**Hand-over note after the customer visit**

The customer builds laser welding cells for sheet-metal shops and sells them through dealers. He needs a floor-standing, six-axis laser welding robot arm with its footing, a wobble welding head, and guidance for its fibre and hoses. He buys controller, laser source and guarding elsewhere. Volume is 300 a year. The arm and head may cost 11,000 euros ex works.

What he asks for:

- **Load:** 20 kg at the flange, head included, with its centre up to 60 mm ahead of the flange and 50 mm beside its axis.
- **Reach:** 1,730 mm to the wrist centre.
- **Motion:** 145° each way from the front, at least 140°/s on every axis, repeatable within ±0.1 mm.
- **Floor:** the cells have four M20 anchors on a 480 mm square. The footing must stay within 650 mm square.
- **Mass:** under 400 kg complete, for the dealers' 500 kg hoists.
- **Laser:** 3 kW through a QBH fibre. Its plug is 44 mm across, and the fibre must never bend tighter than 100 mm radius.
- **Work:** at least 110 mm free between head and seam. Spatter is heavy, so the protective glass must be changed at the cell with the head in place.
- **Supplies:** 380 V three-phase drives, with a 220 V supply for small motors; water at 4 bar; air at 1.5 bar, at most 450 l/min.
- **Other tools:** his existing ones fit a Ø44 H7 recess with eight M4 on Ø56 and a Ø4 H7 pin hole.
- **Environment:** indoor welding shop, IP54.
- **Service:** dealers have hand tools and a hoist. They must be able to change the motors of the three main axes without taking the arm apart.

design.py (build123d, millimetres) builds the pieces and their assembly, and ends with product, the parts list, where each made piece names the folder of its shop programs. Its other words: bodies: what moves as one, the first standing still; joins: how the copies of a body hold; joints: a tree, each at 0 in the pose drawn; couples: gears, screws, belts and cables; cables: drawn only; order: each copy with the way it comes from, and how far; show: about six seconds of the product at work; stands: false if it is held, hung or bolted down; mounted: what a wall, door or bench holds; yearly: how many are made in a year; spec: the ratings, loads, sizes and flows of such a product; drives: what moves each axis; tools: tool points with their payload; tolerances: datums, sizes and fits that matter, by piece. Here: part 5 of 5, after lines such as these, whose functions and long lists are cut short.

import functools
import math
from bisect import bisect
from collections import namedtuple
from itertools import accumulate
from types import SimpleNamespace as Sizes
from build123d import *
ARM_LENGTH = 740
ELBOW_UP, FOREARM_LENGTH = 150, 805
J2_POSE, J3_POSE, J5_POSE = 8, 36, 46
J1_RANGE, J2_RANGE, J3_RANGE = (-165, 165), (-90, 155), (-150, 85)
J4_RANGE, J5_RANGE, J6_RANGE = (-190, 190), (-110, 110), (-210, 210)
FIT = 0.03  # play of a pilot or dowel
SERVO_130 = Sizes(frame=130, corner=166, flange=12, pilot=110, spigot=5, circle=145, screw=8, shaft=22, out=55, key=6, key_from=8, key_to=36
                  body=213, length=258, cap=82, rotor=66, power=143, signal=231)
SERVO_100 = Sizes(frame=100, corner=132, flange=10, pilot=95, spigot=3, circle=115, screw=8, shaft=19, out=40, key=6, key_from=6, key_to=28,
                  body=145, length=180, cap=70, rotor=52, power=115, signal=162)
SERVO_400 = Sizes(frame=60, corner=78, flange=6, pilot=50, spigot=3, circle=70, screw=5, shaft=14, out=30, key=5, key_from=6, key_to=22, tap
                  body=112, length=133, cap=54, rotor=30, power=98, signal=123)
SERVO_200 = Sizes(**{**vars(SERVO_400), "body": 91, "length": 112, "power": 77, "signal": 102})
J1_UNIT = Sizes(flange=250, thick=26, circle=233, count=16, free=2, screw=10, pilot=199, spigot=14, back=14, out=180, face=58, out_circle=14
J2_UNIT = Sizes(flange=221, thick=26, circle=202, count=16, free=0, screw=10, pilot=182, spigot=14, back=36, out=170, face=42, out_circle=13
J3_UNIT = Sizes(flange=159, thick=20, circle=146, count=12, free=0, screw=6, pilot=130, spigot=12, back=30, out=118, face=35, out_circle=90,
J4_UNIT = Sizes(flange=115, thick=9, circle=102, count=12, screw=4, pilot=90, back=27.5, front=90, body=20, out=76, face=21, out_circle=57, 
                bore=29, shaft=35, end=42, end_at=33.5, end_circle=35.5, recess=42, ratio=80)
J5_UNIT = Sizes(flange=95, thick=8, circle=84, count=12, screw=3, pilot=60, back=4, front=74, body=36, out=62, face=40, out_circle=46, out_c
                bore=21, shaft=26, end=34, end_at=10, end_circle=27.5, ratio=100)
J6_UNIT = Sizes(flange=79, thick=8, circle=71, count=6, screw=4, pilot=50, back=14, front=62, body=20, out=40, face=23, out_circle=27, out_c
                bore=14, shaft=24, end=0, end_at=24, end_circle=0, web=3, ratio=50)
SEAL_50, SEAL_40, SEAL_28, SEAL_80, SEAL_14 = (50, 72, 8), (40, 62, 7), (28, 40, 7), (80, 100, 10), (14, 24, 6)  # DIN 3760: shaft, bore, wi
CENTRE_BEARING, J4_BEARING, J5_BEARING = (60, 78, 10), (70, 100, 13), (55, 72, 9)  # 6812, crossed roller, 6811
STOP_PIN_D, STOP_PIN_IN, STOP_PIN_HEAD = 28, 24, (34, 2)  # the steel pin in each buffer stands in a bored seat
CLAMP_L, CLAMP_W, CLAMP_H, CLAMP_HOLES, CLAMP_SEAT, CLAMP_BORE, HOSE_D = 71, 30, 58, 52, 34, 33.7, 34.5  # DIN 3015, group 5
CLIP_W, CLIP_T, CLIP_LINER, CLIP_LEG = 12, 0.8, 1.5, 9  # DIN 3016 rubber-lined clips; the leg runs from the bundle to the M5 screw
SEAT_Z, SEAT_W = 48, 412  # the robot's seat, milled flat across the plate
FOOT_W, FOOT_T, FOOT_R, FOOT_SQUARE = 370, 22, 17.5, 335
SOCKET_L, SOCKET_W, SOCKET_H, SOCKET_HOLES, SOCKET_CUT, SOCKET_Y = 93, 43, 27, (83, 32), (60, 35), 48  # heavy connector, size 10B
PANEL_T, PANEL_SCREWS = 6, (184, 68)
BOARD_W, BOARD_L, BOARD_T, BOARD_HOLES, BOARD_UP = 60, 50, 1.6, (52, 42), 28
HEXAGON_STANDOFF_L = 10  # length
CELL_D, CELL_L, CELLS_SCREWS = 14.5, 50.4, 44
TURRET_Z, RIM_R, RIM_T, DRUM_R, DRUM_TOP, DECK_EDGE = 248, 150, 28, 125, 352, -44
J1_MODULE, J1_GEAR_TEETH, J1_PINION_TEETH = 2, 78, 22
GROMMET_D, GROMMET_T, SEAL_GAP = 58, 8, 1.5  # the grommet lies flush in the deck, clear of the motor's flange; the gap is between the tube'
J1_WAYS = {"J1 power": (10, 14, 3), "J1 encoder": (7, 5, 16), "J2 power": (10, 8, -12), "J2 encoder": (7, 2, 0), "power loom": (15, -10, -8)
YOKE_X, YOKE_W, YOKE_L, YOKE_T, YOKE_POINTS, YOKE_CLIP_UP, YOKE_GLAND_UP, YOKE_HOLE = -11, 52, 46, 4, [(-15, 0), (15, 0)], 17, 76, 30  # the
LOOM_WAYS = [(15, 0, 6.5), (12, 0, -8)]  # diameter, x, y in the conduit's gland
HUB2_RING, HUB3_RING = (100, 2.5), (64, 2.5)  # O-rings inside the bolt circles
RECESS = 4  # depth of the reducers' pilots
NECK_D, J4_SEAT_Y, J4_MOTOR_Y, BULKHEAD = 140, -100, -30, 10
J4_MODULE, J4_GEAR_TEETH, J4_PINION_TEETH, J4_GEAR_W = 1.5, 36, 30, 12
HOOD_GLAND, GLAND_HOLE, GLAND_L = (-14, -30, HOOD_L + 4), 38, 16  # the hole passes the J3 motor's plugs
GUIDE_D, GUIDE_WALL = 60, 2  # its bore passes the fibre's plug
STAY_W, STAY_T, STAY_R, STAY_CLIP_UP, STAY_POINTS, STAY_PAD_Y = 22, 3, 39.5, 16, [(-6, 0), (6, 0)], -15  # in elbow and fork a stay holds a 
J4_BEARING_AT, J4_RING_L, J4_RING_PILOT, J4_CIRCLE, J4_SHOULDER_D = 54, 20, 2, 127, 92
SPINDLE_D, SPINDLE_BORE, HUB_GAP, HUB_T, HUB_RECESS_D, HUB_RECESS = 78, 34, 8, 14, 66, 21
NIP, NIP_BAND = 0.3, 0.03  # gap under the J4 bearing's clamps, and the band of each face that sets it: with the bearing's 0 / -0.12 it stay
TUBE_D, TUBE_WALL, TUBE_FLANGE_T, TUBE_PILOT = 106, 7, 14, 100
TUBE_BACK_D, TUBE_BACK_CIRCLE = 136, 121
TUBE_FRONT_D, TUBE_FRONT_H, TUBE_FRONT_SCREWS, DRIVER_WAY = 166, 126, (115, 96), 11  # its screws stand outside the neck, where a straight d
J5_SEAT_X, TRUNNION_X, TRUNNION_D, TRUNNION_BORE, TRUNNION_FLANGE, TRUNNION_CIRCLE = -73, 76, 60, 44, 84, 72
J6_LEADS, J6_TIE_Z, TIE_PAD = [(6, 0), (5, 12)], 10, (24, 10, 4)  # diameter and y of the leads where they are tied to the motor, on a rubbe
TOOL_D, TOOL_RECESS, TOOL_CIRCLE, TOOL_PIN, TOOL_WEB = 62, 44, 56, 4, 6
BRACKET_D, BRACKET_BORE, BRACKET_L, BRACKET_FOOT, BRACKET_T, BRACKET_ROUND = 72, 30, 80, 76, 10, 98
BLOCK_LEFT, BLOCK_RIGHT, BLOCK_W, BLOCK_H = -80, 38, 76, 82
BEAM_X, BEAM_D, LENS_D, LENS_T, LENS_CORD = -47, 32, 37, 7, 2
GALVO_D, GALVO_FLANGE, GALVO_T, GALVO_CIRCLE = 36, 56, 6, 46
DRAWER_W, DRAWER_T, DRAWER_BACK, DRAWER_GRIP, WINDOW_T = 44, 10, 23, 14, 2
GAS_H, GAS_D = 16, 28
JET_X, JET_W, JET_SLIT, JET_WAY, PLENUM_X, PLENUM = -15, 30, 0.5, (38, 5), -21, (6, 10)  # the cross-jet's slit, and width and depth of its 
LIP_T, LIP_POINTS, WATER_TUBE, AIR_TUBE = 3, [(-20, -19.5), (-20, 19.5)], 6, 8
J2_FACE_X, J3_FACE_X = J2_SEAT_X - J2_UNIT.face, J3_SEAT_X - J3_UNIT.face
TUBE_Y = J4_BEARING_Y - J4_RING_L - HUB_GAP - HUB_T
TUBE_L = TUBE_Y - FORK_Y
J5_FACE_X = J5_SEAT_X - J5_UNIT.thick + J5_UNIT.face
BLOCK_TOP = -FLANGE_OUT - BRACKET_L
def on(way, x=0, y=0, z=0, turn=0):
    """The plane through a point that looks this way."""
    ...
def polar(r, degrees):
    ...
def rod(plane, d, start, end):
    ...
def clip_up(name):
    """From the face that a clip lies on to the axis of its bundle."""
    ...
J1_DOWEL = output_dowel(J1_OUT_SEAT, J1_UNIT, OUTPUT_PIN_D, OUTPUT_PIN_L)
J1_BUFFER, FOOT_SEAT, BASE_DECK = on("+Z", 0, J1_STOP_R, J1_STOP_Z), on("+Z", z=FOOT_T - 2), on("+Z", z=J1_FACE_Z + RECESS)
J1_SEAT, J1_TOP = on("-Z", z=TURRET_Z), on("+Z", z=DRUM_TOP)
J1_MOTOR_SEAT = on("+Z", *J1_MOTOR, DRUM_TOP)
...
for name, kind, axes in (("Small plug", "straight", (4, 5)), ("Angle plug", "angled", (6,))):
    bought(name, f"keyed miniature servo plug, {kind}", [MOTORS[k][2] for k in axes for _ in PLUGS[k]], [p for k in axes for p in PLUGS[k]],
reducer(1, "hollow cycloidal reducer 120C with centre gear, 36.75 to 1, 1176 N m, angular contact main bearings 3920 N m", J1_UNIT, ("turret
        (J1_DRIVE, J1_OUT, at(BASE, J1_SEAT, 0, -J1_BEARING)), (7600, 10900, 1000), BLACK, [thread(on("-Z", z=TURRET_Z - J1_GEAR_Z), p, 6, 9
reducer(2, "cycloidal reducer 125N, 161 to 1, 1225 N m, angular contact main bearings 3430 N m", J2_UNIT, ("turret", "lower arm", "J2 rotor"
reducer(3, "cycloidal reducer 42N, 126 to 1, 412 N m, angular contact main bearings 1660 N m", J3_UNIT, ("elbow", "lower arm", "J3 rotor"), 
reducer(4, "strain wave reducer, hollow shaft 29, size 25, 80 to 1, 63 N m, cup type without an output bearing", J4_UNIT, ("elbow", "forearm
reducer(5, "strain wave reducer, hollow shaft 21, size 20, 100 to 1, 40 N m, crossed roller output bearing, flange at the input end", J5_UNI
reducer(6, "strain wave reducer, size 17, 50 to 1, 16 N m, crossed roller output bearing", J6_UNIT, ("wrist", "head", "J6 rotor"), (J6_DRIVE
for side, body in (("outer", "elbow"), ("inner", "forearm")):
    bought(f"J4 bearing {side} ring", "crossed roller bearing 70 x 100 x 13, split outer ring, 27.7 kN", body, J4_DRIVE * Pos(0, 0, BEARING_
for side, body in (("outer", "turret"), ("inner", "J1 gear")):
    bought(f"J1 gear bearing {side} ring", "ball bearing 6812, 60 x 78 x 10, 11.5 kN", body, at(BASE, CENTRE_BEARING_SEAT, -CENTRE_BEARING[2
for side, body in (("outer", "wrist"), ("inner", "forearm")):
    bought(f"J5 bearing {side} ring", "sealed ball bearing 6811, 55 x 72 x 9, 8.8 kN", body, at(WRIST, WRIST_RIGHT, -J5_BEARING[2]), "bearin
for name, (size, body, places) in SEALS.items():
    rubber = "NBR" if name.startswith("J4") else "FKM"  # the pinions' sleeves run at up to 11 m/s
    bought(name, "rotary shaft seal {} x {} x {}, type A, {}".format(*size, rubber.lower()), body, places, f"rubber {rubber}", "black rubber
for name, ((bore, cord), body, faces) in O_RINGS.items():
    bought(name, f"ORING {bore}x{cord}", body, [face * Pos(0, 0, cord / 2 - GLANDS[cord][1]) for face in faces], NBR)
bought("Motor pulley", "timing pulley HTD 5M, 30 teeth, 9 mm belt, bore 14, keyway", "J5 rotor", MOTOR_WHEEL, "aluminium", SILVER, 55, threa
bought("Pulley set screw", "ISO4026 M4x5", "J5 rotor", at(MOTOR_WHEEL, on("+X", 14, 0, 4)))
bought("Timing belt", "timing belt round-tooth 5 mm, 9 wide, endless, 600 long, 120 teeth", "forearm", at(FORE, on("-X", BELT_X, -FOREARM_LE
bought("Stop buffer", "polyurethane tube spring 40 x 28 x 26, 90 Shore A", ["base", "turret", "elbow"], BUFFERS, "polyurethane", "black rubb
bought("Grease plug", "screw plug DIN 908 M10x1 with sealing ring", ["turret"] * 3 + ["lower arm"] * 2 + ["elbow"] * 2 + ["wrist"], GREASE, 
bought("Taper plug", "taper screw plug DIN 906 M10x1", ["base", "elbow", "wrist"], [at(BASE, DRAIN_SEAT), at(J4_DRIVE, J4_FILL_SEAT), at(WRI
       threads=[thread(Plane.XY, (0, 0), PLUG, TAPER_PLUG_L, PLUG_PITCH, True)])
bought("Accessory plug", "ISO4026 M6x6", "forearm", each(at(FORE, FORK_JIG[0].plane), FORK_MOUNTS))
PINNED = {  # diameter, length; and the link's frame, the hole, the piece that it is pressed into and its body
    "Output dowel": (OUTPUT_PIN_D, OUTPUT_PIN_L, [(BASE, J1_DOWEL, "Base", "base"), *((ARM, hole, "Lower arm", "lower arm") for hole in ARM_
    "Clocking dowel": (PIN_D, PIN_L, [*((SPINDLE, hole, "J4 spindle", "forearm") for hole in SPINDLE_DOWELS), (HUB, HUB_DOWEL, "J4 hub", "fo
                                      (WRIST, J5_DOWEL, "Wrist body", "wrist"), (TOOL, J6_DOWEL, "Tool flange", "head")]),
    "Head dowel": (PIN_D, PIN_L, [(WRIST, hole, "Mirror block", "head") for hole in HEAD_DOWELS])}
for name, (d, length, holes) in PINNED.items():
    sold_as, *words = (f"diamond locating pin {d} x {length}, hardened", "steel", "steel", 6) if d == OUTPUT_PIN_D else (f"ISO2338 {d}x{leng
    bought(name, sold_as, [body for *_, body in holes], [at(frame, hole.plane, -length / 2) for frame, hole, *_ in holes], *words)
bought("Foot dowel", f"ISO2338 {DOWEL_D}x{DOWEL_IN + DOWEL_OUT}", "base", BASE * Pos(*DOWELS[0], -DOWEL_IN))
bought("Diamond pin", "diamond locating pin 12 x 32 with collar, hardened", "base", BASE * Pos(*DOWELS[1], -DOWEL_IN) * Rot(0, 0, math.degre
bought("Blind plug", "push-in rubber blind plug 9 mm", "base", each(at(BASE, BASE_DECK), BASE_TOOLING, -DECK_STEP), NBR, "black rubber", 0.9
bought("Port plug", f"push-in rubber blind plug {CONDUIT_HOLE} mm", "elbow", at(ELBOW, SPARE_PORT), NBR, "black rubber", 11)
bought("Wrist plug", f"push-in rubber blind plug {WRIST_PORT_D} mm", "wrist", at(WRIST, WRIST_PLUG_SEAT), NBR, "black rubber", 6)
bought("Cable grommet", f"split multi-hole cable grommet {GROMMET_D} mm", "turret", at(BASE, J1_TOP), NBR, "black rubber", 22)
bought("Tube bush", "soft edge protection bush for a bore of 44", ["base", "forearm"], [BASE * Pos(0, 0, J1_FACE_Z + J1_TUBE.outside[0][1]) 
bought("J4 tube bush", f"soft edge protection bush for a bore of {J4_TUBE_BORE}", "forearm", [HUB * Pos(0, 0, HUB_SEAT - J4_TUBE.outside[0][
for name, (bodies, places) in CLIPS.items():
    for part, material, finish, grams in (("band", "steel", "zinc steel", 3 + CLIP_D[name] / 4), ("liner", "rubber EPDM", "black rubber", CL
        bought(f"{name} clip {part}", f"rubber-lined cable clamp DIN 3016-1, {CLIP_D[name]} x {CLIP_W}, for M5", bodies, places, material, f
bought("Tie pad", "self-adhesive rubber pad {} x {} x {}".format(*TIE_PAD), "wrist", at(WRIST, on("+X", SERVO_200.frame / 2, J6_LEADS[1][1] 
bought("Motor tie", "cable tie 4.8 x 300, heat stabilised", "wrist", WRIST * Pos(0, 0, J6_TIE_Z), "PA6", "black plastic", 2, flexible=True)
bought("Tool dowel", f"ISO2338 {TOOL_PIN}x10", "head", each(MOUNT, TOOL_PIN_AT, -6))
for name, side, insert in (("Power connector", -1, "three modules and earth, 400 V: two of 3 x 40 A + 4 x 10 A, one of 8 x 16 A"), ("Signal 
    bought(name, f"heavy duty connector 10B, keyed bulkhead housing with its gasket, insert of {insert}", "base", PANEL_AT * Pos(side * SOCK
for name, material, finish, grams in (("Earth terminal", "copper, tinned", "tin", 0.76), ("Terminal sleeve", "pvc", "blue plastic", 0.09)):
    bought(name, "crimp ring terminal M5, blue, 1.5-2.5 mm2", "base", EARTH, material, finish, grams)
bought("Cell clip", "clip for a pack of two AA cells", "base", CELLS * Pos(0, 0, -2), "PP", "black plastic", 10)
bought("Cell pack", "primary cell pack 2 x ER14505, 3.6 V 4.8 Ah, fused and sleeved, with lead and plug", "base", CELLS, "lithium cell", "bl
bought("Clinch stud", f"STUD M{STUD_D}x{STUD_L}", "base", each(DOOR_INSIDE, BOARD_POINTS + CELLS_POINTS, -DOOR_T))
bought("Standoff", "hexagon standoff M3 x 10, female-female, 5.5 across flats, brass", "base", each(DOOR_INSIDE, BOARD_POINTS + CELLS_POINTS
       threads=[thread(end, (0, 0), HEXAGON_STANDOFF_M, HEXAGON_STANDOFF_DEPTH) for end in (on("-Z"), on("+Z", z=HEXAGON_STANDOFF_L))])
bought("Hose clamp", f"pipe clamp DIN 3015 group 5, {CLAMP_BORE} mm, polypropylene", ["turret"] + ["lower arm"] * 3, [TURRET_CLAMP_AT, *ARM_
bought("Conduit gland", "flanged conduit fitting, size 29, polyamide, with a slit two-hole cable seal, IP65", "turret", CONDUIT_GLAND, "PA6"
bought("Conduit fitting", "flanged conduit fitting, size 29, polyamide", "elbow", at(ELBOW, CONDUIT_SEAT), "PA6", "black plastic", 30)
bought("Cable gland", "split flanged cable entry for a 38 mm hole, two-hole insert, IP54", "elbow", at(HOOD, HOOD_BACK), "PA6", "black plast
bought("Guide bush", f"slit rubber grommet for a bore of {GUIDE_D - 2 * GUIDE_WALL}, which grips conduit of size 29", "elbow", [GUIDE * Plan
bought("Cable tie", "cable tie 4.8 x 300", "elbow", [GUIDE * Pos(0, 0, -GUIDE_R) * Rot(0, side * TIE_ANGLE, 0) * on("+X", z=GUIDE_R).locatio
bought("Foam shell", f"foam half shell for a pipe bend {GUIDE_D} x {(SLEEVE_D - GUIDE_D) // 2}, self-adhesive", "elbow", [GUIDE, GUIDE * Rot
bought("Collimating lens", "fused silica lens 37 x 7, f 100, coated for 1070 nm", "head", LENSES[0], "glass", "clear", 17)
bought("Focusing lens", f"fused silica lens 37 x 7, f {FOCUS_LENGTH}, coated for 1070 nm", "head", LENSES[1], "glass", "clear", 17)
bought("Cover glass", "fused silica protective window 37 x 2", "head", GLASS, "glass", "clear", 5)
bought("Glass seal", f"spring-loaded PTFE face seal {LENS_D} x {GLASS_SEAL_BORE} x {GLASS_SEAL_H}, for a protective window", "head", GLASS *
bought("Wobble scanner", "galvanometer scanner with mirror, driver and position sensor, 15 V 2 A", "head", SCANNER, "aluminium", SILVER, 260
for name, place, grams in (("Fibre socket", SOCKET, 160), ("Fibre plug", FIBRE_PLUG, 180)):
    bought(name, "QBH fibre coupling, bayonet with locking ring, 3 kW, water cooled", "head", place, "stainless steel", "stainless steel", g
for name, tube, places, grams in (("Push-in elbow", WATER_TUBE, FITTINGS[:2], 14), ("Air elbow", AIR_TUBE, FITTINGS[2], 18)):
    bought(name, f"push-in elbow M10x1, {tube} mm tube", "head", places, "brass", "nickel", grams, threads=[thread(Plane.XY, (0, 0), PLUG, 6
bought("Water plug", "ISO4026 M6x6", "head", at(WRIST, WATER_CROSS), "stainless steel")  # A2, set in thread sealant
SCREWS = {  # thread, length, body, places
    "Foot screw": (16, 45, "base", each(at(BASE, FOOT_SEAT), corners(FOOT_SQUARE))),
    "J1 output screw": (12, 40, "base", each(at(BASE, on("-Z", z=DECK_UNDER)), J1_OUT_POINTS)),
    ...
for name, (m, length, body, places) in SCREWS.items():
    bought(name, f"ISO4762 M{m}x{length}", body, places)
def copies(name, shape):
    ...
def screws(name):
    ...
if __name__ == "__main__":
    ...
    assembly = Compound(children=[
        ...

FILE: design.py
        *copies("Power connector", make_heavy_connector(POWER_POLES)),  # Power connector
        *copies("Signal connector", make_heavy_connector(SIGNAL_POLES)),  # Signal connector
        *copies("Earth terminal", make_ring_terminal_terminal()),  # Earth terminal
        *copies("Terminal sleeve", make_ring_terminal_sleeve()),  # Terminal sleeve
        *copies("Cell clip", make_cell_clip()),  # Cell clip
        *copies("Cell pack", make_cell_pack()),  # Cell pack
        *copies("Clinch stud", make_clinch_stud()),  # Clinch stud
        *copies("Standoff", make_hexagon_standoff_standoff()),  # Standoff
        *copies("Hose clamp", make_hose_clamp()),  # Hose clamp
        *copies("Conduit gland", make_conduit_gland()),  # Conduit gland
        *copies("Conduit fitting", make_conduit_fitting()),  # Conduit fitting
        *copies("Cable gland", make_gland()),  # Cable gland
        *copies("Guide bush", make_edge_bush(CLAMP_BORE, GUIDE_D - 2 * GUIDE_WALL, GUIDE_D)),  # Guide bush
        *copies("Cable tie", make_cable_tie()),  # Cable tie
        *copies("Foam shell", make_foam_shell()),  # Foam shell
        *copies("Collimating lens", make_lens()),  # Collimating lens
        *copies("Focusing lens", make_lens()),  # Focusing lens
        *copies("Cover glass", rod(Plane.XY, LENS_D, 0, WINDOW_T)),  # Cover glass
        *copies("Glass seal", make_glass_seal()),  # Glass seal
        *copies("Wobble scanner", make_wobble_scanner()),  # Wobble scanner
        *copies("Fibre socket", make_fibre_socket()),  # Fibre socket
        *copies("Fibre plug", make_fibre_plug()),  # Fibre plug
        *copies("Push-in elbow", make_push_in_elbow(WATER_TUBE)),  # Push-in elbow
        *copies("Air elbow", make_push_in_elbow(AIR_TUBE)),  # Air elbow
        *copies("Water plug", make_set_screw(6, 6)),  # Water plug
        *screws("Foot screw"),  # Foot screw
        *screws("J1 output screw"),  # J1 output screw
        *screws("J1 case screw"),  # J1 case screw
        *screws("J1 gear screw"),  # J1 gear screw
        *screws("Panel screw"),  # Panel screw
        *screws("Connector screw"),  # Connector screw
        *screws("Shelf screw"),  # Shelf screw
        *screws("Clip screw"),  # Clip screw
        *screws("Earth screw"),  # Earth screw
        *screws("Door screw"),  # Door screw
        *screws("Board screw"),  # Board screw
        *screws("Cell clip screw"),  # Cell clip screw
        *screws("Dog screw"),  # Dog screw
        *screws("Buffer screw"),  # Buffer screw
        *screws("Main motor screw"),  # Main motor screw
        *screws("Pinion screw"),  # Pinion screw
        *screws("J2 pinion screw"),  # J2 pinion screw
        *screws("J3 pinion screw"),  # J3 pinion screw
        *screws("J2 case screw"),  # J2 case screw
        *screws("J2 output screw"),  # J2 output screw
        *screws("J3 case screw"),  # J3 case screw
        *screws("J3 output screw"),  # J3 output screw
        *screws("Clamp screw"),  # Clamp screw
        *screws("Deck screw"),  # Deck screw
        *screws("Gland screw"),  # Gland screw
        *screws("Stay screw"),  # Stay screw
        *screws("J4 case screw"),  # J4 case screw
        *screws("J4 gear screw"),  # J4 gear screw
        *screws("J4 pinion screw"),  # J4 pinion screw
        *screws("Small motor screw"),  # Small motor screw
        *screws("J4 ring screw"),  # J4 ring screw
        *screws("J4 output screw"),  # J4 output screw
        *screws("Hood screw"),  # Hood screw
        *screws("Fitting screw"),  # Fitting screw
        *screws("Post screw"),  # Post screw
        *screws("Tube screw"),  # Tube screw
        *screws("Fork screw"),  # Fork screw
        *screws("J5 case screw"),  # J5 case screw
        *screws("J5 output screw"),  # J5 output screw
        *screws("J5 pulley screw"),  # J5 pulley screw
        *screws("J5 motor screw"),  # J5 motor screw
        *screws("Motor plate screw"),  # Motor plate screw
        *screws("Trunnion screw"),  # Trunnion screw
        *screws("Cover screw"),  # Cover screw
        *screws("Cap screw"),  # Cap screw
        *screws("J6 case screw"),  # J6 case screw
        *screws("J6 input screw"),  # J6 input screw
        *screws("Flange screw"),  # Flange screw
        *screws("Bracket screw"),  # Bracket screw
        *screws("Head screw"),  # Head screw
        *screws("Lid screw"),  # Lid screw
        *screws("Scanner screw"),  # Scanner screw
        *screws("Barrel screw"),  # Barrel screw
        *screws("Socket screw"),  # Socket screw
        *screws("Focus screw"),  # Focus screw
        *screws("Lip screw"),  # Lip screw
        *screws("Drawer screw"),  # Drawer screw
    ])


# ==== The product

def xyz(vector):
    return [round(v, 4) + 0 for v in vector]


def point(frame, *local):
    return xyz((frame * Pos(*local)).position)


def way(frame, *local):
    return xyz(((frame * Pos(*(local or (0, 0, 1)))).position - frame.position).normalized())


def names(*wanted):
    """Copies: all of a piece, or ("Piece", first, last)."""
    spans = [(w, 1, len(COPIES[w])) if isinstance(w, str) else (w[0], w[1], w[-1]) for w in wanted]
    return [f"{name}-{k}" for name, first, last in spans for k in range(first, last + 1)]


def put(*wanted, travel=40, side=1):
    """A step of the order: the copies come in along the first one's own z, from above (1) or below (-1)."""
    listed = names(*wanted)
    name, _, number = listed[0].rpartition("-")
    return {"put": listed, "from": way(COPIES[name][int(number) - 1][0], 0, 0, side), "travel": travel}


def screw_in(wanted):
    return put(wanted, travel=SCREWS[wanted if isinstance(wanted, str) else wanted[0]][1] + 5)


def group(name, steps, frame, travel, side=1):
    """Built aside, then put in along the frame's z."""
    return [{"group": name, "steps": steps}, {"put": [f"@{name}"], "from": way(frame, 0, 0, side), "travel": travel}]


def first(*wanted):
    return {"put": names(*wanted)}


def unit(k):
    return [f"J{k} reducer {part}" for part in ("case", "output", "input")]


def servo(k):
    return {"put": list(MOTOR_COPIES[k].values())}


def main_drive(k, o_ring, screw, travel):
    """A big servo with its pinion, screws and plugs."""
    steps = [servo(k), put(o_ring, side=-1, travel=70), put(f"J{k} pinion", travel=60), put(screw, travel=110)]
    return [*group(f"J{k} motor", steps, MOTORS[k][1], travel), screw_in(("Main motor screw", 4 * k - 3, 4 * k)), put(("Power plug", k), ("Encoder plug", k), travel=15)]

def buffer(k):
    return [*group(f"stop {k}", [first(("Stop pin", k)), put(("Stop buffer", k), side=-1, travel=60)], BUFFERS[k - 1], STOP_PIN_IN + 5), screw_in(("Buffer screw", k))]


def pressed(name, *numbers):
    """Dowels and plugs, each along its own axis."""
    return [put((name, k), travel=15) for k in numbers]


def plugs(*numbers):
    return pressed("Grease plug", *numbers)


def clip(name, k, screw):
    """A clip, closed round its bundle, and its screw."""
    return [put((f"{name} clip band", k), (f"{name} clip liner", k), travel=15), screw_in(("Clip screw", screw))]


def stay(k, travel):
    return [*group(f"stay {k}", [first(("Clip stay", k)), *clip("J4", k, 3 + k)], STAYS[k - 1], travel), screw_in(("Stay screw", 2 * k - 1, 2 * k))]


# Plate, base, turret and lower arm are hoisted by their lifting eyes. The column hangs from the turret's two, and stands on trestles while it is screwed from below.
ORDER = [
    first("Base plate"), put("Foot dowel", "Diamond pin"),
    *group("column", [
        first("Turret"), put(("Turret seal", 1), side=-1, travel=100), put(("Turret seal", 2), travel=30), put(("Turret seal", 3), travel=45), put("J1 gear bearing outer ring", "J1 gear bearing inner ring", travel=100),
        *group("J1 unit", [first(*unit(1)), put("J1 case O-ring", side=-1, travel=90), put("J1 gear", travel=60), screw_in("J1 gear screw"),
                           put("J1 cable tube", side=-1, travel=170), put(("Tube bush", 1), travel=15)], J1_OUT, 120),
        screw_in("J1 case screw"), put("Stop dog"), screw_in("Dog screw"), put("Cable grommet", travel=15),
        *group("foot", [first("Base"), put("Blind plug", travel=60), put("Foot O-ring", travel=10), put("Deck O-ring", "Drain O-ring", travel=60), *pressed("Output dowel", 1), *pressed("Taper plug", 1), *buffer(1)], BASE, 70, -1),
        screw_in("J1 output screw")], BASE, 30),
    screw_in("Foot screw"),
    put("Earth terminal", "Terminal sleeve"), screw_in("Earth screw"), put("Connector gasket"),
    *group("panel", [first("Connector plate"), put("Power connector", "Signal connector"), screw_in("Connector screw"), put("Harness shelf"), screw_in("Shelf screw"), *clip("Power", 1, 1), *clip("Signal", 1, 2)], PANEL_AT, 100),
    screw_in("Panel screw"),
    put("Door gasket"),
    *group("door", [first("Battery door"), put("Clinch stud", side=-1, travel=15), put("Standoff", travel=15), put("Battery board"), screw_in("Board screw"), put("Cell clip"), screw_in("Cell clip screw"), put("Cell pack")], DOOR_AT, 40), screw_in("Door screw"),
    *plugs(1, 2, 3), *main_drive(1, ("Motor O-ring", 1), "Pinion screw", 100),
    *group("conduit bracket", [first("Conduit bracket"), *clip("Harness", 1, 3), put("Conduit gland"), screw_in("Gland screw")], YOKE, 30), screw_in("Deck screw"),
    put(("Hose clamp", 1)), screw_in(("Clamp screw", 1, 2)),
    *group("J2 unit", [first(*unit(2)), put("Case O-ring", side=-1, travel=50)], J2_DRIVE, 60), screw_in("J2 case screw"), *buffer(2),
    *group("arm", [first("Lower arm"), put("J2 output O-ring", travel=10), put("J3 output O-ring", travel=10), *pressed("Output dowel", 2, 3)], J2_DRIVE, 60), screw_in("J2 output screw"), *main_drive(2, ("Motor O-ring", 2), "J2 pinion screw", 170),
    *group("elbow", [
        first("Elbow housing"), put("J3 seal", travel=20), put("J4 tube seal", travel=70),
        *group("J3 unit", [first(*unit(3)), put("J3 case O-ring", side=-1)], J3_DRIVE, 50), screw_in("J3 case screw"), *buffer(3),
        *main_drive(3, "J3 motor O-ring", "J3 pinion screw", 150), *plugs(6, 7),
        *group("J4 unit", [first(*unit(4)), put("J4 gear", travel=10), screw_in("J4 gear screw")], J4_DRIVE, 60), screw_in("J4 case screw"),
        *group("J4 motor", [servo(4), put(("Small motor O-ring", 1), side=-1), put("J4 pinion"), screw_in("J4 pinion screw")], MOTORS[4][1], 100), screw_in(("Small motor screw", 1, 4)),
        *group("J4 spindle", [first("J4 spindle"), *pressed("Clocking dowel", 1, 2)], SPINDLE, 40),
        put("J4 bearing housing", travel=70), *pressed("Taper plug", 2), put("J4 bearing outer ring", "J4 bearing inner ring", travel=20),
        *group("J4 ring", [first("J4 clamp ring"), put("J4 hub seal", travel=15)], J4_DRIVE, 10), screw_in("J4 ring screw"),
        *group("J4 hub", [first("J4 hub"), put("J4 cable tube", side=-1, travel=180), *pressed("J4 tube bush", 1), *pressed("Clocking dowel", 3)], HUB, 170), screw_in("J4 output screw"),
        put(("J4 tube bush", 2), travel=150), *stay(1, 150), put(("Small plug", 1, 2), travel=60),
        put("Conduit fitting"), screw_in(("Fitting screw", 1, 4)), put("Port plug", travel=15),  # the leads are drawn in and plugged while the hood is off
        put("Hood gasket", travel=100), put("Elbow hood", travel=100), screw_in("Hood screw"), put("Cable gland", travel=15), screw_in(("Fitting screw", 5, 8))], J3_DRIVE, 50, -1),
    screw_in("J3 output screw"), *plugs(4, 5), put(("Hose clamp", 2, 4)), screw_in(("Clamp screw", 3, 8)),
    put("Forearm tube", travel=15), put("Tube screw", travel=TUBE_L + 20),
    *group("fork", [
        first("Wrist fork"), *pressed("Clocking dowel", 4), put("Accessory plug", travel=15),
        *group("wrist body", [first("Wrist body"), *plugs(8), put("Wrist plug", travel=20), *pressed("Taper plug", 3), put(("Clocking dowel", 5), travel=25), put("J5 bearing outer ring", "J5 bearing inner ring", travel=20)], TUBE, 150),
        put(*unit(5), side=-1, travel=60), screw_in("J5 case screw"), screw_in("J5 output screw"),
        put(("Small motor O-ring", 2), travel=110), *group("J6 motor", [servo(6), put("Angle plug", travel=15), put("Tie pad", travel=15)], WRIST, 130), screw_in(("Small motor screw", 5, 8)),
        {"put": names("Motor tie"), "in_place": "tied"},  # it goes in slack with the motor, and is drawn tight through the bearing
        put("Trunnion", side=-1, travel=50), screw_in("Trunnion screw"), put(("Tube bush", 2), travel=15),
        *group("J5 motor", [servo(5), put("J5 motor plate"), screw_in("J5 motor screw"), put("Motor pulley"), put("Pulley set screw", travel=8)], at(FORE, J5_MOTOR_SEAT), 160), screw_in("Motor plate screw"),
        put("J5 pulley", travel=10), screw_in("J5 pulley screw"),
        {"put": names("Timing belt"), "in_place": "wound"},  # it is slipped over the pulleys with the motor plate slack, and then tensioned
        *({"put": names(("Small plug", k)), "path": [xyz(Vector(way(TUBE)) * -20), [-across, 0, 0], xyz(Vector(way(TUBE)) * -80)]} for k, across in ((4, 50), (3, 25))),
        *stay(2, 15), *clip("J5", 1, 6),
        put(*unit(6)), screw_in("J6 case screw"), put("J6 input screw", travel=45),
        *group("flange", [first("Tool flange"), *pressed("Tool dowel", 1), *pressed("Clocking dowel", 6), put("Flange O-ring", travel=10)], TOOL, 10), screw_in("Flange screw"),
        put("Cap gasket"), put("Wrist cap"), screw_in("Cap screw"),
        *(step for k in (1, 2) for step in (put(("Cover gasket", k)), put(("Fork cover", k)), screw_in(("Cover screw", 8 * k - 7, 8 * k))))], TUBE, 15),
    *({"put": [screw], "path": [xyz(Vector(way(place)) * 200), [math.copysign(100, place.position.X), 0, 0]]}  # the driver lies along the tube
      for screw, (place, _) in zip(names("Fork screw"), COPIES["Fork screw"])),
    put("Head bracket", travel=15), put("Bracket screw", travel=BRACKET_L + 15),
    *group("head", [
        first("Mirror block"), *pressed("Head dowel", 1, 2, 3), put("Water plug", travel=10), put("Wobble scanner", travel=110), screw_in("Scanner screw"), put("Lid gasket"), put("Chamber lid"), screw_in("Lid screw"),
        *group("collimator", [first("Collimator barrel"), put("Collimating lens", travel=15), put(("Lens O-ring", 1), travel=10)], COLLIMATOR, 15), screw_in("Barrel screw"),
        put("Fibre socket", "Fibre plug", travel=15), screw_in("Socket screw"),
        *group("focus", [first("Focus block"), put("Focusing lens", travel=15), put(("Lens O-ring", 2), travel=10)], FOCUS, 15, -1),
        put("Gas plate", side=-1), screw_in("Focus screw"), put("Jet lip"), screw_in("Lip screw"),
        *group("drawer", [first("Glass drawer"), put("Cover glass", travel=10), put("Glass seal", travel=10)], at(WRIST, BLOCK_FRONT), 70), screw_in("Drawer screw"),
        put("Push-in elbow", "Air elbow", travel=12)], MOUNT, 15),
    screw_in("Head screw"),
    *group("hose guide", [first("Post foot"), put("Hose post", travel=15), put("Hose guide", travel=15)], POST, 15), screw_in("Post screw"),
    *pressed("Guide bush", 1, 2),  # they close round the hose once it and the fibre's plug are through the guide
    *({"put": [shell], "from": way(place, 0, -1, 0), "travel": 60} for shell, (place, _) in zip(names("Foam shell"), COPIES["Foam shell"])),
    {"put": names("Cable tie"), "in_place": "tied"}]

JOINS = [[a, b, "press"] for a, b in (
    *((seal, "Turret-1") for seal in names("Turret seal")), ("J3 seal-1", "Elbow housing-1"), ("J4 tube seal-1", "Elbow housing-1"), ("J4 hub seal-1", "J4 clamp ring-1"),
    ("J1 cable tube-1", "J1 reducer output-1"), ("J4 cable tube-1", "J4 hub-1"), ("J5 bearing outer ring-1", "Wrist body-1"),
    ("Foot dowel-1", "Base plate-1"), ("Diamond pin-1", "Base plate-1"), ("Tool dowel-1", "Tool flange-1"), ("Cable grommet-1", "Turret-1"),
    ("J1 gear bearing outer ring-1", "Turret-1"), ("Tube bush-1", "J1 cable tube-1"), ("Tube bush-2", "Trunnion-1"), ("Port plug-1", "Elbow housing-1"), ("Wrist plug-1", "Wrist body-1"),
    *((dowel, f"{host}-1") for name, (*_, holes) in PINNED.items() for dowel, (*_, host, _) in zip(names(name), holes)),
    *((stud, "Battery door-1") for stud in names("Clinch stud")), *((plug, "Base-1") for plug in names("Blind plug")), *((bush, "Hose guide-1") for bush in names("Guide bush")),
    *((bush, "J4 cable tube-1") for bush in names("J4 tube bush")))] + [
    ["Cell pack-1", "Cell clip-1", "snap"], *([tie, "Foam shell-1", "tie"] for tie in names("Cable tie")),
    ["Motor tie-1", MOTOR_COPIES[6]["housing"], "tie"], ["Tie pad-1", MOTOR_COPIES[6]["housing"], "glue"],
    ["Hose post-1", "Post foot-1", "weld"], ["Hose guide-1", "Hose post-1", "weld"],  # MIG fillets
    *([shell, "Hose guide-1", "glue"] for shell in names("Foam shell"))]


def hinge(name, parent, body, frame, axis=(0, 0, 1), limits=None, pose=0):
    return {"name": name, "type": "hinge", "on": parent, "moves": body, "at": xyz(frame.position), "axis": way(frame, *axis), **({"range": [v - pose for v in limits]} if limits else {})}


JOINTS = [
    hinge("J1", "base", "turret", J1_OUT, (0, 0, -1), J1_RANGE), hinge("J2", "turret", "lower arm", J2_DRIVE, (0, 0, -1), J2_RANGE, J2_POSE),
    hinge("J3", "lower arm", "elbow", J3_DRIVE, (0, 0, -1), J3_RANGE, J3_POSE), hinge("J4", "elbow", "forearm", HUB, limits=J4_RANGE),
    hinge("J5", "forearm", "wrist", WRIST, (1, 0, 0), J5_RANGE, J5_POSE), hinge("J6", "wrist", "head", J6_DRIVE, limits=J6_RANGE),
    hinge("J1 gear", "turret", "J1 gear", J1_WHEEL), hinge("J4 gear", "elbow", "J4 gear", J4_DRIVE), hinge("J5 pulley", "forearm", "J5 pulley", J5_DRIVE),
    *(hinge(f"J{k} rotor", body, f"J{k} rotor", place) for k, (_, place, body) in MOTORS.items())]
COUPLES = [
    *({"follows": follower, "drive": f"J{k}", "ratio": sign * u.ratio, "between": [f"J{k} reducer input-1", f"J{k} reducer output-1"], "unit": True} for k, follower, u, sign in (
        (1, "J1 gear", J1_UNIT, -1), (2, "J2 rotor", J2_UNIT, 1), (3, "J3 rotor", J3_UNIT, -1), (4, "J4 gear", J4_UNIT, -1), (5, "J5 pulley", J5_UNIT, -1), (6, "J6 rotor", J6_UNIT, 1))),
    {"follows": "J1 rotor", "drive": "J1 gear", "ratio": -J1_GEAR_TEETH / J1_PINION_TEETH, "between": ["J1 pinion-1", "J1 gear-1"]},
    {"follows": "J4 rotor", "drive": "J4 gear", "ratio": J4_GEAR_TEETH / J4_PINION_TEETH, "between": ["J4 pinion-1", "J4 gear-1"]},
    {"follows": "J5 rotor", "drive": "J5 pulley", "between": ["Motor pulley-1", "J5 pulley-1"], "belt": "Timing belt-1"}]
# Each rating is the reducer's, which its motor exceeds; J1's and J2's are the motors'. J4 to J6 have no stops: the controller limits them, and keeps wrist and head clear of base and plate.
DRIVES = [{"joint": f"J{k}", "by": [MOTOR_COPIES[k]["stator"], MOTOR_COPIES[k]["rotor"]], "rated": rated, "peak": peak, "speed": speed, "brake": True}
          for k, rated, peak, speed in ((1, 980, 2900, 160), (2, 1200, 3000, 160), (3, 412, 1029, 169), (4, 63, 137, 301), (5, 40, 82, 342), (6, 16, 34, 708))]


def run(body, frame, *spots):
    """Stations of a cable on one link: x, y, z, and the heading where a plug, clamp or tube sets it."""
    return [(body, Vector(point(frame, *s[:3])), Vector(way(frame, *s[3:])) if s[3:] else None) for s in spots]


def cable(d, finish, *runs):
    stations, through = sum(runs, []), []
    for k, (body, spot, heading) in enumerate(stations):
        if heading is None:
            before, after = spot - stations[k - 1][1], stations[k + 1][1] - spot
            heading = before.normalized() * after.length + after.normalized() * before.length
        through.append([body, xyz(spot), xyz(heading.normalized())])
    return {"d": d, "finish": finish, "through": through}


J1_TWIST_Z = 150  # where the cables have turned upward in the base
SHELF_WAYS = {"J1 power": ("Power", 6, 5), "J2 power": ("Power", 6, -5), "power loom": ("Power", -5.5, 0),
              "J1 encoder": ("Signal", 5, 3.5), "J2 encoder": ("Signal", 5, -3.5), "signal loom": ("Signal", -4, 0)}  # clip, and the place in it
J4_WAYS = {"J5 power": (0, 3.4), "J5 encoder": (-4.3, 0), "J6 power": (0, -3.4), "J6 encoder": (4.3, 0)}  # x, z beside the J4 axis
COIL_R, COIL_TURNS = 30, 3


def through_clip(name, k, u, v, heading=1):
    bodies, places = CLIPS[name]
    return run(bodies[k], places[k], *((u, end * heading * CLIP_W / 2, clip_up(name) + v, 0, heading, 0) for end in (-1, 1)))


def up_j1(name, *slack):
    """From its connector through a clip on the shelf, round the bell, and up to the clip on the turret. J1 twists only the 0.7 m between the clips."""
    (held_by, u, v), (_, x, y) = SHELF_WAYS[name], J1_WAYS[name]
    side = -1 if held_by == "Power" else 1
    return (run("base", PANEL_AT, (side * (SOCKET_Y - 2 * u), -v, PANEL_T - 16, 0, 0, -1)) + through_clip(held_by, 0, u, v, side) + run("base", BASE, *slack, (x, y, J1_TWIST_Z, 0, 0, 1))
            + run("turret", BASE, *((x, y, z, 0, 0, 1) for z in (DRUM_TOP - GROMMET_T, DRUM_TOP + YOKE_CLIP_UP + CLIP_W / 2))))


def to_motor(k, which):
    if k == 6:
        return run("wrist", PLUGS[k][which], (0, -ANGLE_PLUG[1], ANGLE_PLUG[0], 0, 1, 0))
    return run(MOTORS[k][2], PLUGS[k][which], (0, 0, PLUG_L if k < 4 else SMALL_PLUG_L, 0, 0, -1))


def through_clamp(body, clamp, heading=1):
    return run(body, clamp, *((0, end * heading * CLAMP_W / 2, CLAMP_H / 2, 0, heading, 0) for end in (-1, 1)))


def into_conduit(k):
    _, u, v = LOOM_WAYS[k]
    return run("turret", CONDUIT_GLAND, (u, v, -YOKE_T, 0, 0, 1), (u, v, 9, 0, 0, 1))


def from_conduit(u, v):
    return run("elbow", at(ELBOW, CONDUIT_SEAT), (u, v, 8, 0, 0, -1), (u, v, -6, 0, 0, -1))


def through_gland(k):
    _, u, v = GLAND_WAYS[k]
    return run("elbow", at(HOOD, HOOD_BACK), (u, v, -4, 0, 0, 1), (u, v, GLAND_L, 0, 0, 1))


def along_j4(name):
    """From the clip in the elbow straight through the bushed tube, and in a loose coil to the clip in the fork. J4 twists only the 0.6 m between the clips."""
    x, z = J4_WAYS[name]
    rear, front, start, steps = STAY_PAD_Y + STAY_CLIP_UP, FORK_STAY_SEAT.origin.Y + STAY_CLIP_UP, TUBE_Y + 10, 6 * COIL_TURNS
    coil = []
    for k in range(1, steps):
        swell = math.sin(math.pi * k / steps)
        (u, v), spread = polar(COIL_R * swell ** 2, 60 * k), 1 + 1.5 * swell
        coil.append((x * spread + u, start + (front + CLIP_W / 2 - start) * k / steps, z * spread + v))
    return (run("elbow", FORE, *((x, y, z, 0, -1, 0) for y in (rear + CLIP_W / 2, rear - CLIP_W / 2)))
            + run("forearm", FORE, (x, start, z, 0, -1, 0), *coil, *((x, y, z, 0, -1, 0) for y in (front + CLIP_W / 2, front - CLIP_W / 2))))


def round_trunnion(k, *loop):
    """From the clip on the cheek a J6 lead loops under the right cover, and passes through the trunnion to the tie on its motor. J5 winds and unwinds the loop."""
    d, y = J6_LEADS[k]
    tied = SERVO_200.frame / 2 + TIE_PAD[2] + d / 2
    return through_clip("J5", 0, (-2.5, 3)[k], 0) + run("forearm", FORE * Pos(0, -FOREARM_LENGTH), *loop) + run("wrist", WRIST, (tied, y, J6_TIE_Z, 0, 0, 1))

def through_guide(side, out, y=0, z=0):
    spot, heading = guide_end(side, out)
    return run("elbow", GUIDE, (*(spot + (0, y, z)), *(heading * -side)))


def from_guide(dx, dy):
    """A line of the bundle that leaves the guide and hangs beside the forearm."""
    return through_guide(-1, GUIDE_LEG, dy, -dx) + run("elbow", Pos(dx, dy), (-207, -522, 1393), (-219, -540, 1116), (-126, -426, 987))


def floor_coil(r, y):
    """One turn of spare hose, with its end lying over its start."""
    turn = [(u, y + v, HOSE_D * (1 - math.cos(math.pi * min(k, 6) / 6) / 2), v, -u, 0.35 * HOSE_D * math.sin(math.pi * min(k, 6) / 6)) for k, (u, v) in ((k, polar(r, -45 * k)) for k in range(9))]
    return run("base", Pos(), (r, y + 2 * r, HOSE_D / 2, 0, -1, 0), *turn)


def to_fitting(k):
    return run("head", FITTINGS[k], *((0, ELBOW_FITTING[1] - depth, ELBOW_FITTING[0], 0, -1, 0) for depth in (0, 8)))


def in_qbh_port(k, heading):
    return run("head", FIBRE_PLUG, *((*QBH_PORTS[k], QBH_JACKET[1] - depth, 0, 0, heading) for depth in (8, 0)[::heading]))


# The controller's cabinet, which is left out, holds the breaker, drives, supplies and stop circuit. Its two cables plug into X1 (power) and X2 (signal) on the base.
# Rails: 380 V three-phase mains, 10 A, to drives 1 to 3, and by a 220 V transformer to drives 4 to 6; 24 V 5 A for the brakes; 5 V 1.5 A for the encoders;
#   3.6 V 0.3 mA from the cells, through the battery board, keeps the encoders' turn counts; +-15 V 2 A from the laser's controller to the scanner.
# J1, J2 motor (8 A, 24 A peak) and brake (0.9 A): drives 1, 2 and their brake outputs, each a cable 4 x 1.5 + 2 x 0.5.
# J3 motor (4.5 A, 13 A peak) and brake (0.6 A): drive 3, power loom, conduit, cable 4 x 1 + 2 x 0.5 through the gland.
# J4, J5 motor (2.8 A, 8.4 A peak), J6 motor (1.6 A, 4.8 A peak) and brakes (0.3 A): drives 4 to 6, power loom, conduit, each a cable 4 x 0.5 + 2 x 0.25.
# X1 takes the phases of J1 and J2 on its six 40 A poles, those of J3 and J4 on 16 A poles, and those of J5 and J6 on 10 A poles.
# The brakes' 12 cores cross to X2 behind the connector plate, but are drawn with their cables
# Encoders 1 to 6: each three screened pairs. 5 V and data go to its drive by 4 poles of X2; the third pair meets the battery board's lead behind X2.
#   3 to 6 go by the signal loom and conduit.
# Earth: from X1 to the base's own screw, and by the fourth core of each motor's cable to that motor and the link that it is screwed to.
# The stop buttons, on cabinet and pendant, open the drives' contactor, drop the 24 V, so that all brakes close, and shut off the laser.
# Fibre, cooling water, air and the scanner's lead come from the laser source in the process hose, which is slit to close round them. A coil of it on the floor pays out for J1.
# The water, 2 l/min, follows the fibre's loop, and cools the fibre plug first, and then the mirror block.
# The fibre is of the kind that may be bent to a radius of 100. Between the turret's clamp and the arm's its hose hangs in a loop of 710, of which J2 takes up 620 at most.
# The cables through J1 and J4 are torsion cables for +-360 degrees a metre.
POWER, SIGNAL, TUBING = "black rubber", "#26262b rubber", "white plastic"
CABLES = [
    cable(J1_WAYS["J1 power"][0], POWER, up_j1("J1 power", (-12, -76, 14, -29, -5, -4), (-103, -10, 9, 6, 29, 0), (-27, 35, 47, 21, -5, 21)), run("turret", BASE, (20, 54, 445, 3, 27, 13), (65, 129, 468, 23, 19, 6), (235, 162, 480, 26, -15, 1), (270, 66, 491, -14, -26, 5)), to_motor(1, 0)),
    cable(J1_WAYS["J1 encoder"][0], SIGNAL, up_j1("J1 encoder", (0, 108, 10, -29, 9, 2), (-114, 39, 28, 11, -19, 20), (-31, 11, 75, 27, 1, 14)), run("turret", BASE, (15, 56, 460, 8, 19, 22), (78, 115, 517, 24, 12, 12), (210, 121, 562, 23, -18, 7), (231, 55, 579, -13, -27, 4)), to_motor(1, 1)),
    cable(J1_WAYS["J2 power"][0], POWER, up_j1("J2 power", (-14, -114, 40, -28, -9, -7), (-107, -59, 32, 0, 30, 5), (-33, 5, 65, 24, -1, 17)),
          run("turret", BASE, (36, -37, 433, 23, -14, 13), (100, -55, 434, 28, -2, -12), (150, -58, 390, 17, -3, -25), (178, -74, 340, 11, -15, -23), (197, -129, 315, 6, -29, 5)), to_motor(2, 0)),
    cable(J1_WAYS["J2 encoder"][0], SIGNAL, up_j1("J2 encoder", (1, 127, 31, -26, 13, -7), (-104, 43, 38, 11, -16, 23), (-28, -8, 89, 24, -4, 18)),
          run("turret", BASE, (36, -38, 448, 23, -10, 16), (116, -53, 453, 28, -8, -9), (184, -66, 415, 23, -5, -18), (232, -87, 370, 19, -15, -17), (271, -133, 349, 16, -25, 4)), to_motor(2, 1)),
    cable(J1_WAYS["power loom"][0], POWER, up_j1("power loom", (0, -127, 30, -28, -6, -8), (-118, -57, 25, -4, 26, 15), (-57, -6, 88, 27, -1, 13)), into_conduit(0)),
    cable(J1_WAYS["signal loom"][0], SIGNAL, up_j1("signal loom", (-15, 132, 11, -30, 2, 2), (-116, 54, 31, 1, -22, 20), (-61, 9, 84, 26, -3, 14)), into_conduit(1)),
    *(cable(1.6, colour, run("base", CELLS, (side * (CELL_L / 2 - 2), CELL_D / 2, CELL_D + 1, 0, 0, 1)), run("base", DOOR_INSIDE, (side * 12, -6, 35), (side * 1.25, BOARD_UP - 18, HEXAGON_STANDOFF_L + BOARD_T + 7, 0, 0, -1)))
      for side, colour in ((-1, "red rubber"), (1, "black rubber"))),
    cable(6, SIGNAL, run("base", DOOR_INSIDE, (0, BOARD_UP + 14, HEXAGON_STANDOFF_L + BOARD_T + 6, 0, 0, 1)), run("base", BASE, (14, 102, 127, 11, -25, -12), (83, 57, 73, 26, 0, -16)), run("base", PANEL_AT, (SOCKET_Y + 20, 0, PANEL_T - 16, 0, 0, 1))),
    cable(HOSE_D, POWER, run("turret", CONDUIT_GLAND, (0, 0, 9, 0, 0, 1), (0, 0, 32, 0, 0, 1)), run("turret", BASE, (-153, 259, 359, -30, -2, -4), (-268, 120, 350, -2, -29, 7)), run("lower arm", ARM, (-254, 10, -7, 3, -12, 27)),
          through_clamp("lower arm", ARM_CLAMP_AT[0]), through_clamp("lower arm", ARM_CLAMP_AT[1]), run("lower arm", ARM, (-305, -43, 708, -22, -10, 9)), run("elbow", ELBOW, (-196, -23, 209, 27, 5, -12)),
          run("elbow", at(ELBOW, CONDUIT_SEAT), (0, 0, 32, 0, 0, -1), (0, 0, 9, 0, 0, -1))),
    cable(9, POWER, from_conduit(-8, 1), run("elbow", ELBOW, (-32, 25, 174, 14, 21, -16), (-18, 54, 158, 11, 26, -11)), through_gland(0), run("elbow", ELBOW, (29, 226, 82), (61, 232, -16), (99, 166, -88)), to_motor(3, 0)),
    cable(6, SIGNAL, from_conduit(-5, 9.5), run("elbow", ELBOW, (-43, 27, 185, 3, 26, -15), (-26, 56, 152, 16, 15, -21)), through_gland(1), run("elbow", ELBOW, (42, 208, 79), (80, 197, -9), (131, 146, -73)), to_motor(3, 1)),
    cable(6, POWER, from_conduit(1.5, 3), run("elbow", ELBOW, (-37, 17, 189, 7, 27, -11), (-47, 44, 105, 22, 12, -16)), to_motor(4, 0)),
    cable(5, SIGNAL, from_conduit(4, 10), run("elbow", ELBOW, (-39, 32, 189, -1, 26, -15), (-30, 68, 140, 19, 18, -16)), to_motor(4, 1)),
    cable(6, POWER, from_conduit(8, -2), run("elbow", ELBOW, (-39, 13, 173, 4, 25, -17), (-19, 30, 159, 29, -3, -8)), along_j4("J5 power"), to_motor(5, 0)),
    cable(5, SIGNAL, from_conduit(7, -9), run("elbow", ELBOW, (-45, 19, 174, 3, 27, -12), (-22, 30, 152, 26, -11, -11)), along_j4("J5 encoder"), run("forearm", FORE, (6, -496, -3, 21, -21, -4)), to_motor(5, 1)),
    cable(6, POWER, from_conduit(-6.5, -8), run("elbow", ELBOW, (-42, 20, 156, 5, 24, -17), (-20, 33, 143, 29, -5, -3)), along_j4("J6 power"), run("forearm", FORE, (31, -513, -10, 20, -22, 0), (63, -552, -9, 17, -25, 1)),
          round_trunnion(0, (88, 33, 33, -1, -25, 17), (96, -29, 21, 5, -3, -29), (69, -7, -15, -29, 4, -7)), to_motor(6, 0)),
    cable(5, SIGNAL, from_conduit(0, -10.5), run("elbow", ELBOW, (-44, 18, 150, 5, 24, -18), (-12, 40, 141, 28, -8, 8)), along_j4("J6 encoder"), run("forearm", FORE, (35, -508, 2, 17, -24, 6), (63, -553, 9, 14, -27, 1)),
          round_trunnion(1, (100, 29, 40, 0, -30, 2), (100, -36, 8, 0, 2, -30), (71, -2, -17, -29, 4, -6)), to_motor(6, 1)),
    cable(HOSE_D, POWER, floor_coil(120, 860), run("turret", BASE, (115, 619, 98, 0, -28, 12), (109, 268, 264, 0, -27, 13)), through_clamp("turret", TURRET_CLAMP_AT),
          run("turret", BASE, (-205, 193, 410, -13, -6, 26), (-234, 38, 500, 3, -29, -4)), run("lower arm", ARM, (-227, 99, 11, 1, -26, 15)), through_clamp("lower arm", ARM_CLAMP_AT[2]), run("lower arm", ARM, (-189, 75, 381), (-60, 133, 512), (100, 169, 633)),
          run("elbow", Pos(), (201, -133, 1366), (209, -265, 1552)), through_guide(1, GUIDE_LEG), through_guide(1, 0), run("elbow", GUIDE, (0, 0, 0, -1, 0, 0)), through_guide(-1, 0), through_guide(-1, GUIDE_LEG)),
    cable(14, "#f1e3ae plastic", from_guide(0, 0), run("head", WRIST, (-30, 659, 78), (20, 716, -134), (-14, 549, -289)), run("head", SOCKET, (0, 0, QBH_L + FIBRE_PLUG_L, 0, 0, -1))),
    cable(6, TUBING, from_guide(-6, 9), run("head", WRIST, (-35, 669, 83), (23, 728, -135), (-2, 550, -295)), in_qbh_port(0, -1)),
    cable(6, TUBING, in_qbh_port(1, 1), run("head", WRIST, (-72, 233, -214, -11, -3, 28), (-84, 137, -182, -4, -28, 11), (-91, 44, -160, -2, -29, 8)), to_fitting(0)),
    cable(6, TUBING, from_guide(1, 11), run("head", WRIST, (-19, 215, -32), (-48, 34, -117), (-86, -10, -156)), to_fitting(1)),
    cable(AIR_TUBE, TUBING, from_guide(8, 8), run("head", WRIST, (-12, 220, -34), (-46, 42, -121), (-85, 4, -158)), run("head", WRIST, (BLOCK_LEFT - ELBOW_FITTING[0], 0, BLOCK_TOP + 10, 0, 0, -1)), to_fitting(2)),
    cable(6, SIGNAL, from_guide(11, 0), run("head", WRIST, (-40, 359, 1), (14, 178, -130), (48, 9, -91)), run("head", SCANNER, (0, 0, GALVO_T + 4, 0, 0, -1))),
    cable(3.4, "#9ab52b rubber", run("base", EARTH, (RING_TERMINAL_F + RING_TERMINAL_H, 0, RING_TERMINAL_BARREL / 2, 1, 0, 0)), run("base", BASE, (176, 1, 59, -30, -3, 0), (165, -14, 56, 8, -28, -5)), run("base", PANEL_AT, (24 - SOCKET_Y, 10, PANEL_T - 16, 0, 0, 1)))]

PATH = [((-16, 22, -27, -5, 20, 46), 1, False), ((-16, 31, -25, -5, 8, 47), 0.5, False), ((2, 26, -17, 1, 6, 17), 0.8, True), ((20, 28, -21, 6, 7, -14), 0.8, True),
        ((27, 23, -11, -23, -1, -65), 0.5, False), ((35, 10, 9, -23, -6, -56), 0.8, True), ((10, -12, -12, 30, -92, 0), 1.2, False), ((0, 0, 0, 0, 0, 0), 0.9, False)]
SHOW = [{"move": {f"J{k}": angle for k, angle in enumerate(angles, 1)}, "seconds": seconds, "steady": welding} for angles, seconds, welding in PATH]


def fitting_mouth(k):
    return point(FITTINGS[k], 0, ELBOW_FITTING[1] - 10, ELBOW_FITTING[0])


def qbh_mouth(k):
    return point(FIBRE_PLUG, *QBH_PORTS[k], QBH_JACKET[1] - 4)


def under(plane, depth, u=0, v=0):
    return point(plane.location, u, v, -depth)


def bored(plane, depth, d, size="H7", position=None):
    """A round face on the plane's axis, its band, and the zone that its axis stays in."""
    return {"at": under(plane, depth), "d": d, "size": size, **({"position": position} if position else {})}


def turned_to(z, d, size, position=None):
    return bored(Plane.XY, -z, d, size, position)


def pinned(hole, position=0.03):
    return {"at": under(hole.plane, hole.depth / 2, *hole.points[0]), "size": "H7", "position": position}


def faced(x, y, z, band=NIP_BAND):
    """A point on a flat face, and how far the face may lie off its place from the first datum."""
    return {"at": [x, y, z], "place": band}


def drawing(datums, *features):
    return {"general": "ISO 2768-mK", **({"datums": datums} if datums else {}), "features": list(features)}


def seat_datums(plane, pilot, depth=3):
    return [under(plane, 0, 0, pilot / 2 + 5), under(plane, depth, 0, pilot / 2)]

# The bought pilots are h7, and drawn at the low side of their band.
TOLERANCES = {
    "Base plate": drawing([[0, 0, SEAT_Z]], faced(0, FOOT_SQUARE / 2, SEAT_Z, 0.05)),
    "Base": drawing([[FOOT_SQUARE / 2, 0, 0]], bored(BASE_DECK, 2, J1_UNIT.out), pinned(J1_DOWEL, 0.1)),
    "Turret": drawing(seat_datums(J2_SEAT, J2_UNIT.pilot, 8), bored(J2_SEAT, 8, J2_UNIT.pilot), bored(J2_MOTOR_SEAT, 4, SERVO_130.pilot, "H7", 0.05),
                      bored(J1_SEAT, 8, J1_UNIT.pilot, "H7", 0.08), bored(CENTRE_BEARING_SEAT, 5, CENTRE_BEARING[1] - 0.02, "JS6", 0.06), bored(J1_MOTOR_SEAT, 4, SERVO_130.pilot, "H7", 0.08)),
    "Lower arm": drawing([[J2_FACE_X, 0, HUB2_RING[0] / 2 - 8], [J2_FACE_X + 2, 0, J2_UNIT.out / 2]], bored(on("+X", J2_FACE_X + RECESS), 2, J2_UNIT.out),
                         bored(on("+X", J3_FACE_X + RECESS, 0, ARM_LENGTH), 2, J3_UNIT.out, "H7", 0.12), *(pinned(hole, 0.15) for hole in ARM_DOWELS)),
    "Elbow housing": drawing(seat_datums(J3_SEAT, J3_UNIT.pilot, 8), bored(J3_SEAT, 8, J3_UNIT.pilot), bored(J3_MOTOR_SEAT, 3, SERVO_100.pilot, "H7", 0.04),
                             bored(J4_SEAT, 8, J4_UNIT.pilot, "H7", 0.05), bored(J4_MOTOR_SEAT, 5, SERVO_400.pilot, "H7", 0.05)),
    "J1 cable tube": drawing(None, turned_to(10, SEAL_50[0] + J1_PRESS, "js6"), turned_to(J1_TUBE_L / 2, SEAL_50[0] - 0.02, "h8")),
    "J4 cable tube": drawing(None, turned_to(10, SEAL_28[0] + J4_PRESS, "js6"), turned_to(J4_TUBE_L / 2, SEAL_28[0] - 0.02, "h8")),
    "J4 bearing housing": drawing([[0, NECK_D / 2 - 2, 0], [0, J4_UNIT.flange / 2, 4]], turned_to(4, J4_UNIT.flange, "H7"), turned_to(BEARING_FROM + 6, J4_BEARING[1], "H7", 0.03),
                                  faced(0, J4_BEARING[1] / 2 - 2, BEARING_FROM), faced(0, NECK_D / 2 - 2, HOUSING_L)),
    "J4 clamp ring": drawing([[0, J4_BEARING[1] / 2 - 2, 0], [0, (J4_BEARING[1] - FIT) / 2, 1]], turned_to(1, J4_BEARING[1] - FIT, "js7"), turned_to(J4_RING_L - 5, SEAL_80[1], "H8"), faced(0, NECK_D / 2 - 2, J4_RING_PILOT)),
    "J4 spindle": drawing([[0, SPINDLE_D / 2 - 3, 0], [0, (J4_UNIT.recess - FIT) / 2, -1]], turned_to(-1, J4_UNIT.recess - FIT, "js6"), turned_to(SPINDLE_L - 4, J4_BEARING[0], "h6", 0.03),
                          faced(0, SPINDLE_D / 2 - 2, SPINDLE_SHOULDER), faced(0, SPINDLE_BORE / 2 + 3, SPINDLE_L)),
    "J4 hub": drawing([[0, J4_BEARING[0] / 2 + 2, 3], [0, J4_BEARING[0] / 2, 1.5]], turned_to(1.5, J4_BEARING[0], "h6"), turned_to(10, SEAL_80[0], "h8"), turned_to(10, SEAL_28[0], "H6"),
                      turned_to(HUB_L - 2, TUBE_PILOT, "H7", 0.04), faced(0, SPINDLE_BORE / 2 + 3, 0)),
    "Forearm tube": drawing([[0, TUBE_BACK_D / 2 - 2, 0], [0, (TUBE_PILOT - FIT) / 2, -1]], turned_to(-1, TUBE_PILOT - FIT, "js7"), turned_to(TUBE_L + 1, TUBE_PILOT - FIT, "js7", 0.05),
                            faced(TUBE_FRONT_D / 2 - 5, 0, TUBE_L, 0.1)),
    "Wrist fork": drawing(seat_datums(J5_SEAT, J5_UNIT.front, 8), bored(J5_SEAT, 8, J5_UNIT.front), bored(TRUNNION_SEAT, 8, TRUNNION_D, "H7", 0.04), bored(FORK_BACK, 2, TUBE_PILOT),
                          faced(*under(TRUNNION_SEAT, 0, 0, TRUNNION_CIRCLE / 2), 0.2)),
    "Trunnion": drawing([[0, TRUNNION_CIRCLE / 2, 0], [0, (TRUNNION_D - FIT) / 2, 8]], turned_to(8, TRUNNION_D - FIT, "js6"), turned_to(TRUNNION_L - 4, J5_BEARING[0], "h6"), faced(0, J5_BEARING[0] / 2 + 1, TRUNNION_SHOULDER, 0.1)),
    "Wrist body": drawing(None, bored(on("-X", J5_FACE_X - 3), 2, J5_UNIT.out, "H7", 0.04), bored(WRIST_RIGHT, 4, J5_BEARING[1] - 0.02, "JS6", 0.04), bored(J6_SEAT, 8, J6_UNIT.pilot)),
    "Tool flange": drawing([[0, TOOL_D / 2 - 1, TOOL_L], [0, TOOL_RECESS / 2, TOOL_L - 2]], turned_to(TOOL_L - 2, TOOL_RECESS, "H7"), turned_to(-1, J6_UNIT.out, "H7"), pinned(TOOL_HOLES[2])),
    "Head bracket": drawing([[0, TOOL_D / 2, 0], [0, (TOOL_RECESS - FIT) / 2, -1]], pinned(BRACKET_HOLES[1]))}

BODIES = {"base": []}
for name, placed in COPIES.items():
    for k, (_, body) in enumerate(placed, 1):
        BODIES.setdefault(body, []).append(f"{name}-{k}")

product = {
    "name": "Six-axis laser welding robot arm",
    "yearly": 300,
    "pieces": PIECES,
    "bodies": BODIES,
    "joins": JOINS,
    "joints": JOINTS,
    "couples": COUPLES,
    "drives": DRIVES,
    "tools": [{"on": "Tool flange-1", "at": xyz(MOUNT.position), "payload_kg": 20}],
    "cables": CABLES,
    "order": ORDER,
    "show": SHOW,
    "tolerances": TOLERANCES,
    "stands": False,  # four M20 anchors hold the plate; the cell's light-tight, interlocked guard is left out
    "mounted": ["Base plate-1"],
    "spec": {"grams": 350000, "volts": 380, "watts": 4000, "ip": 54,  # estimates; robot about 225 kg, plate 120, head and hose guide 5
             "flows": [{"of": "water", "bar": 4, "in": qbh_mouth(0), "out": qbh_mouth(1), "bore": 4},
                       {"of": "water", "bar": 4, "in": fitting_mouth(0), "out": fitting_mouth(1), "bore": 4},
                       {"of": "air", "bar": 1.5, "in": fitting_mouth(2), "out": point(GAS, JET_X - 1, 0, JET_SLIT / 2 - GAS_H)}]},
}
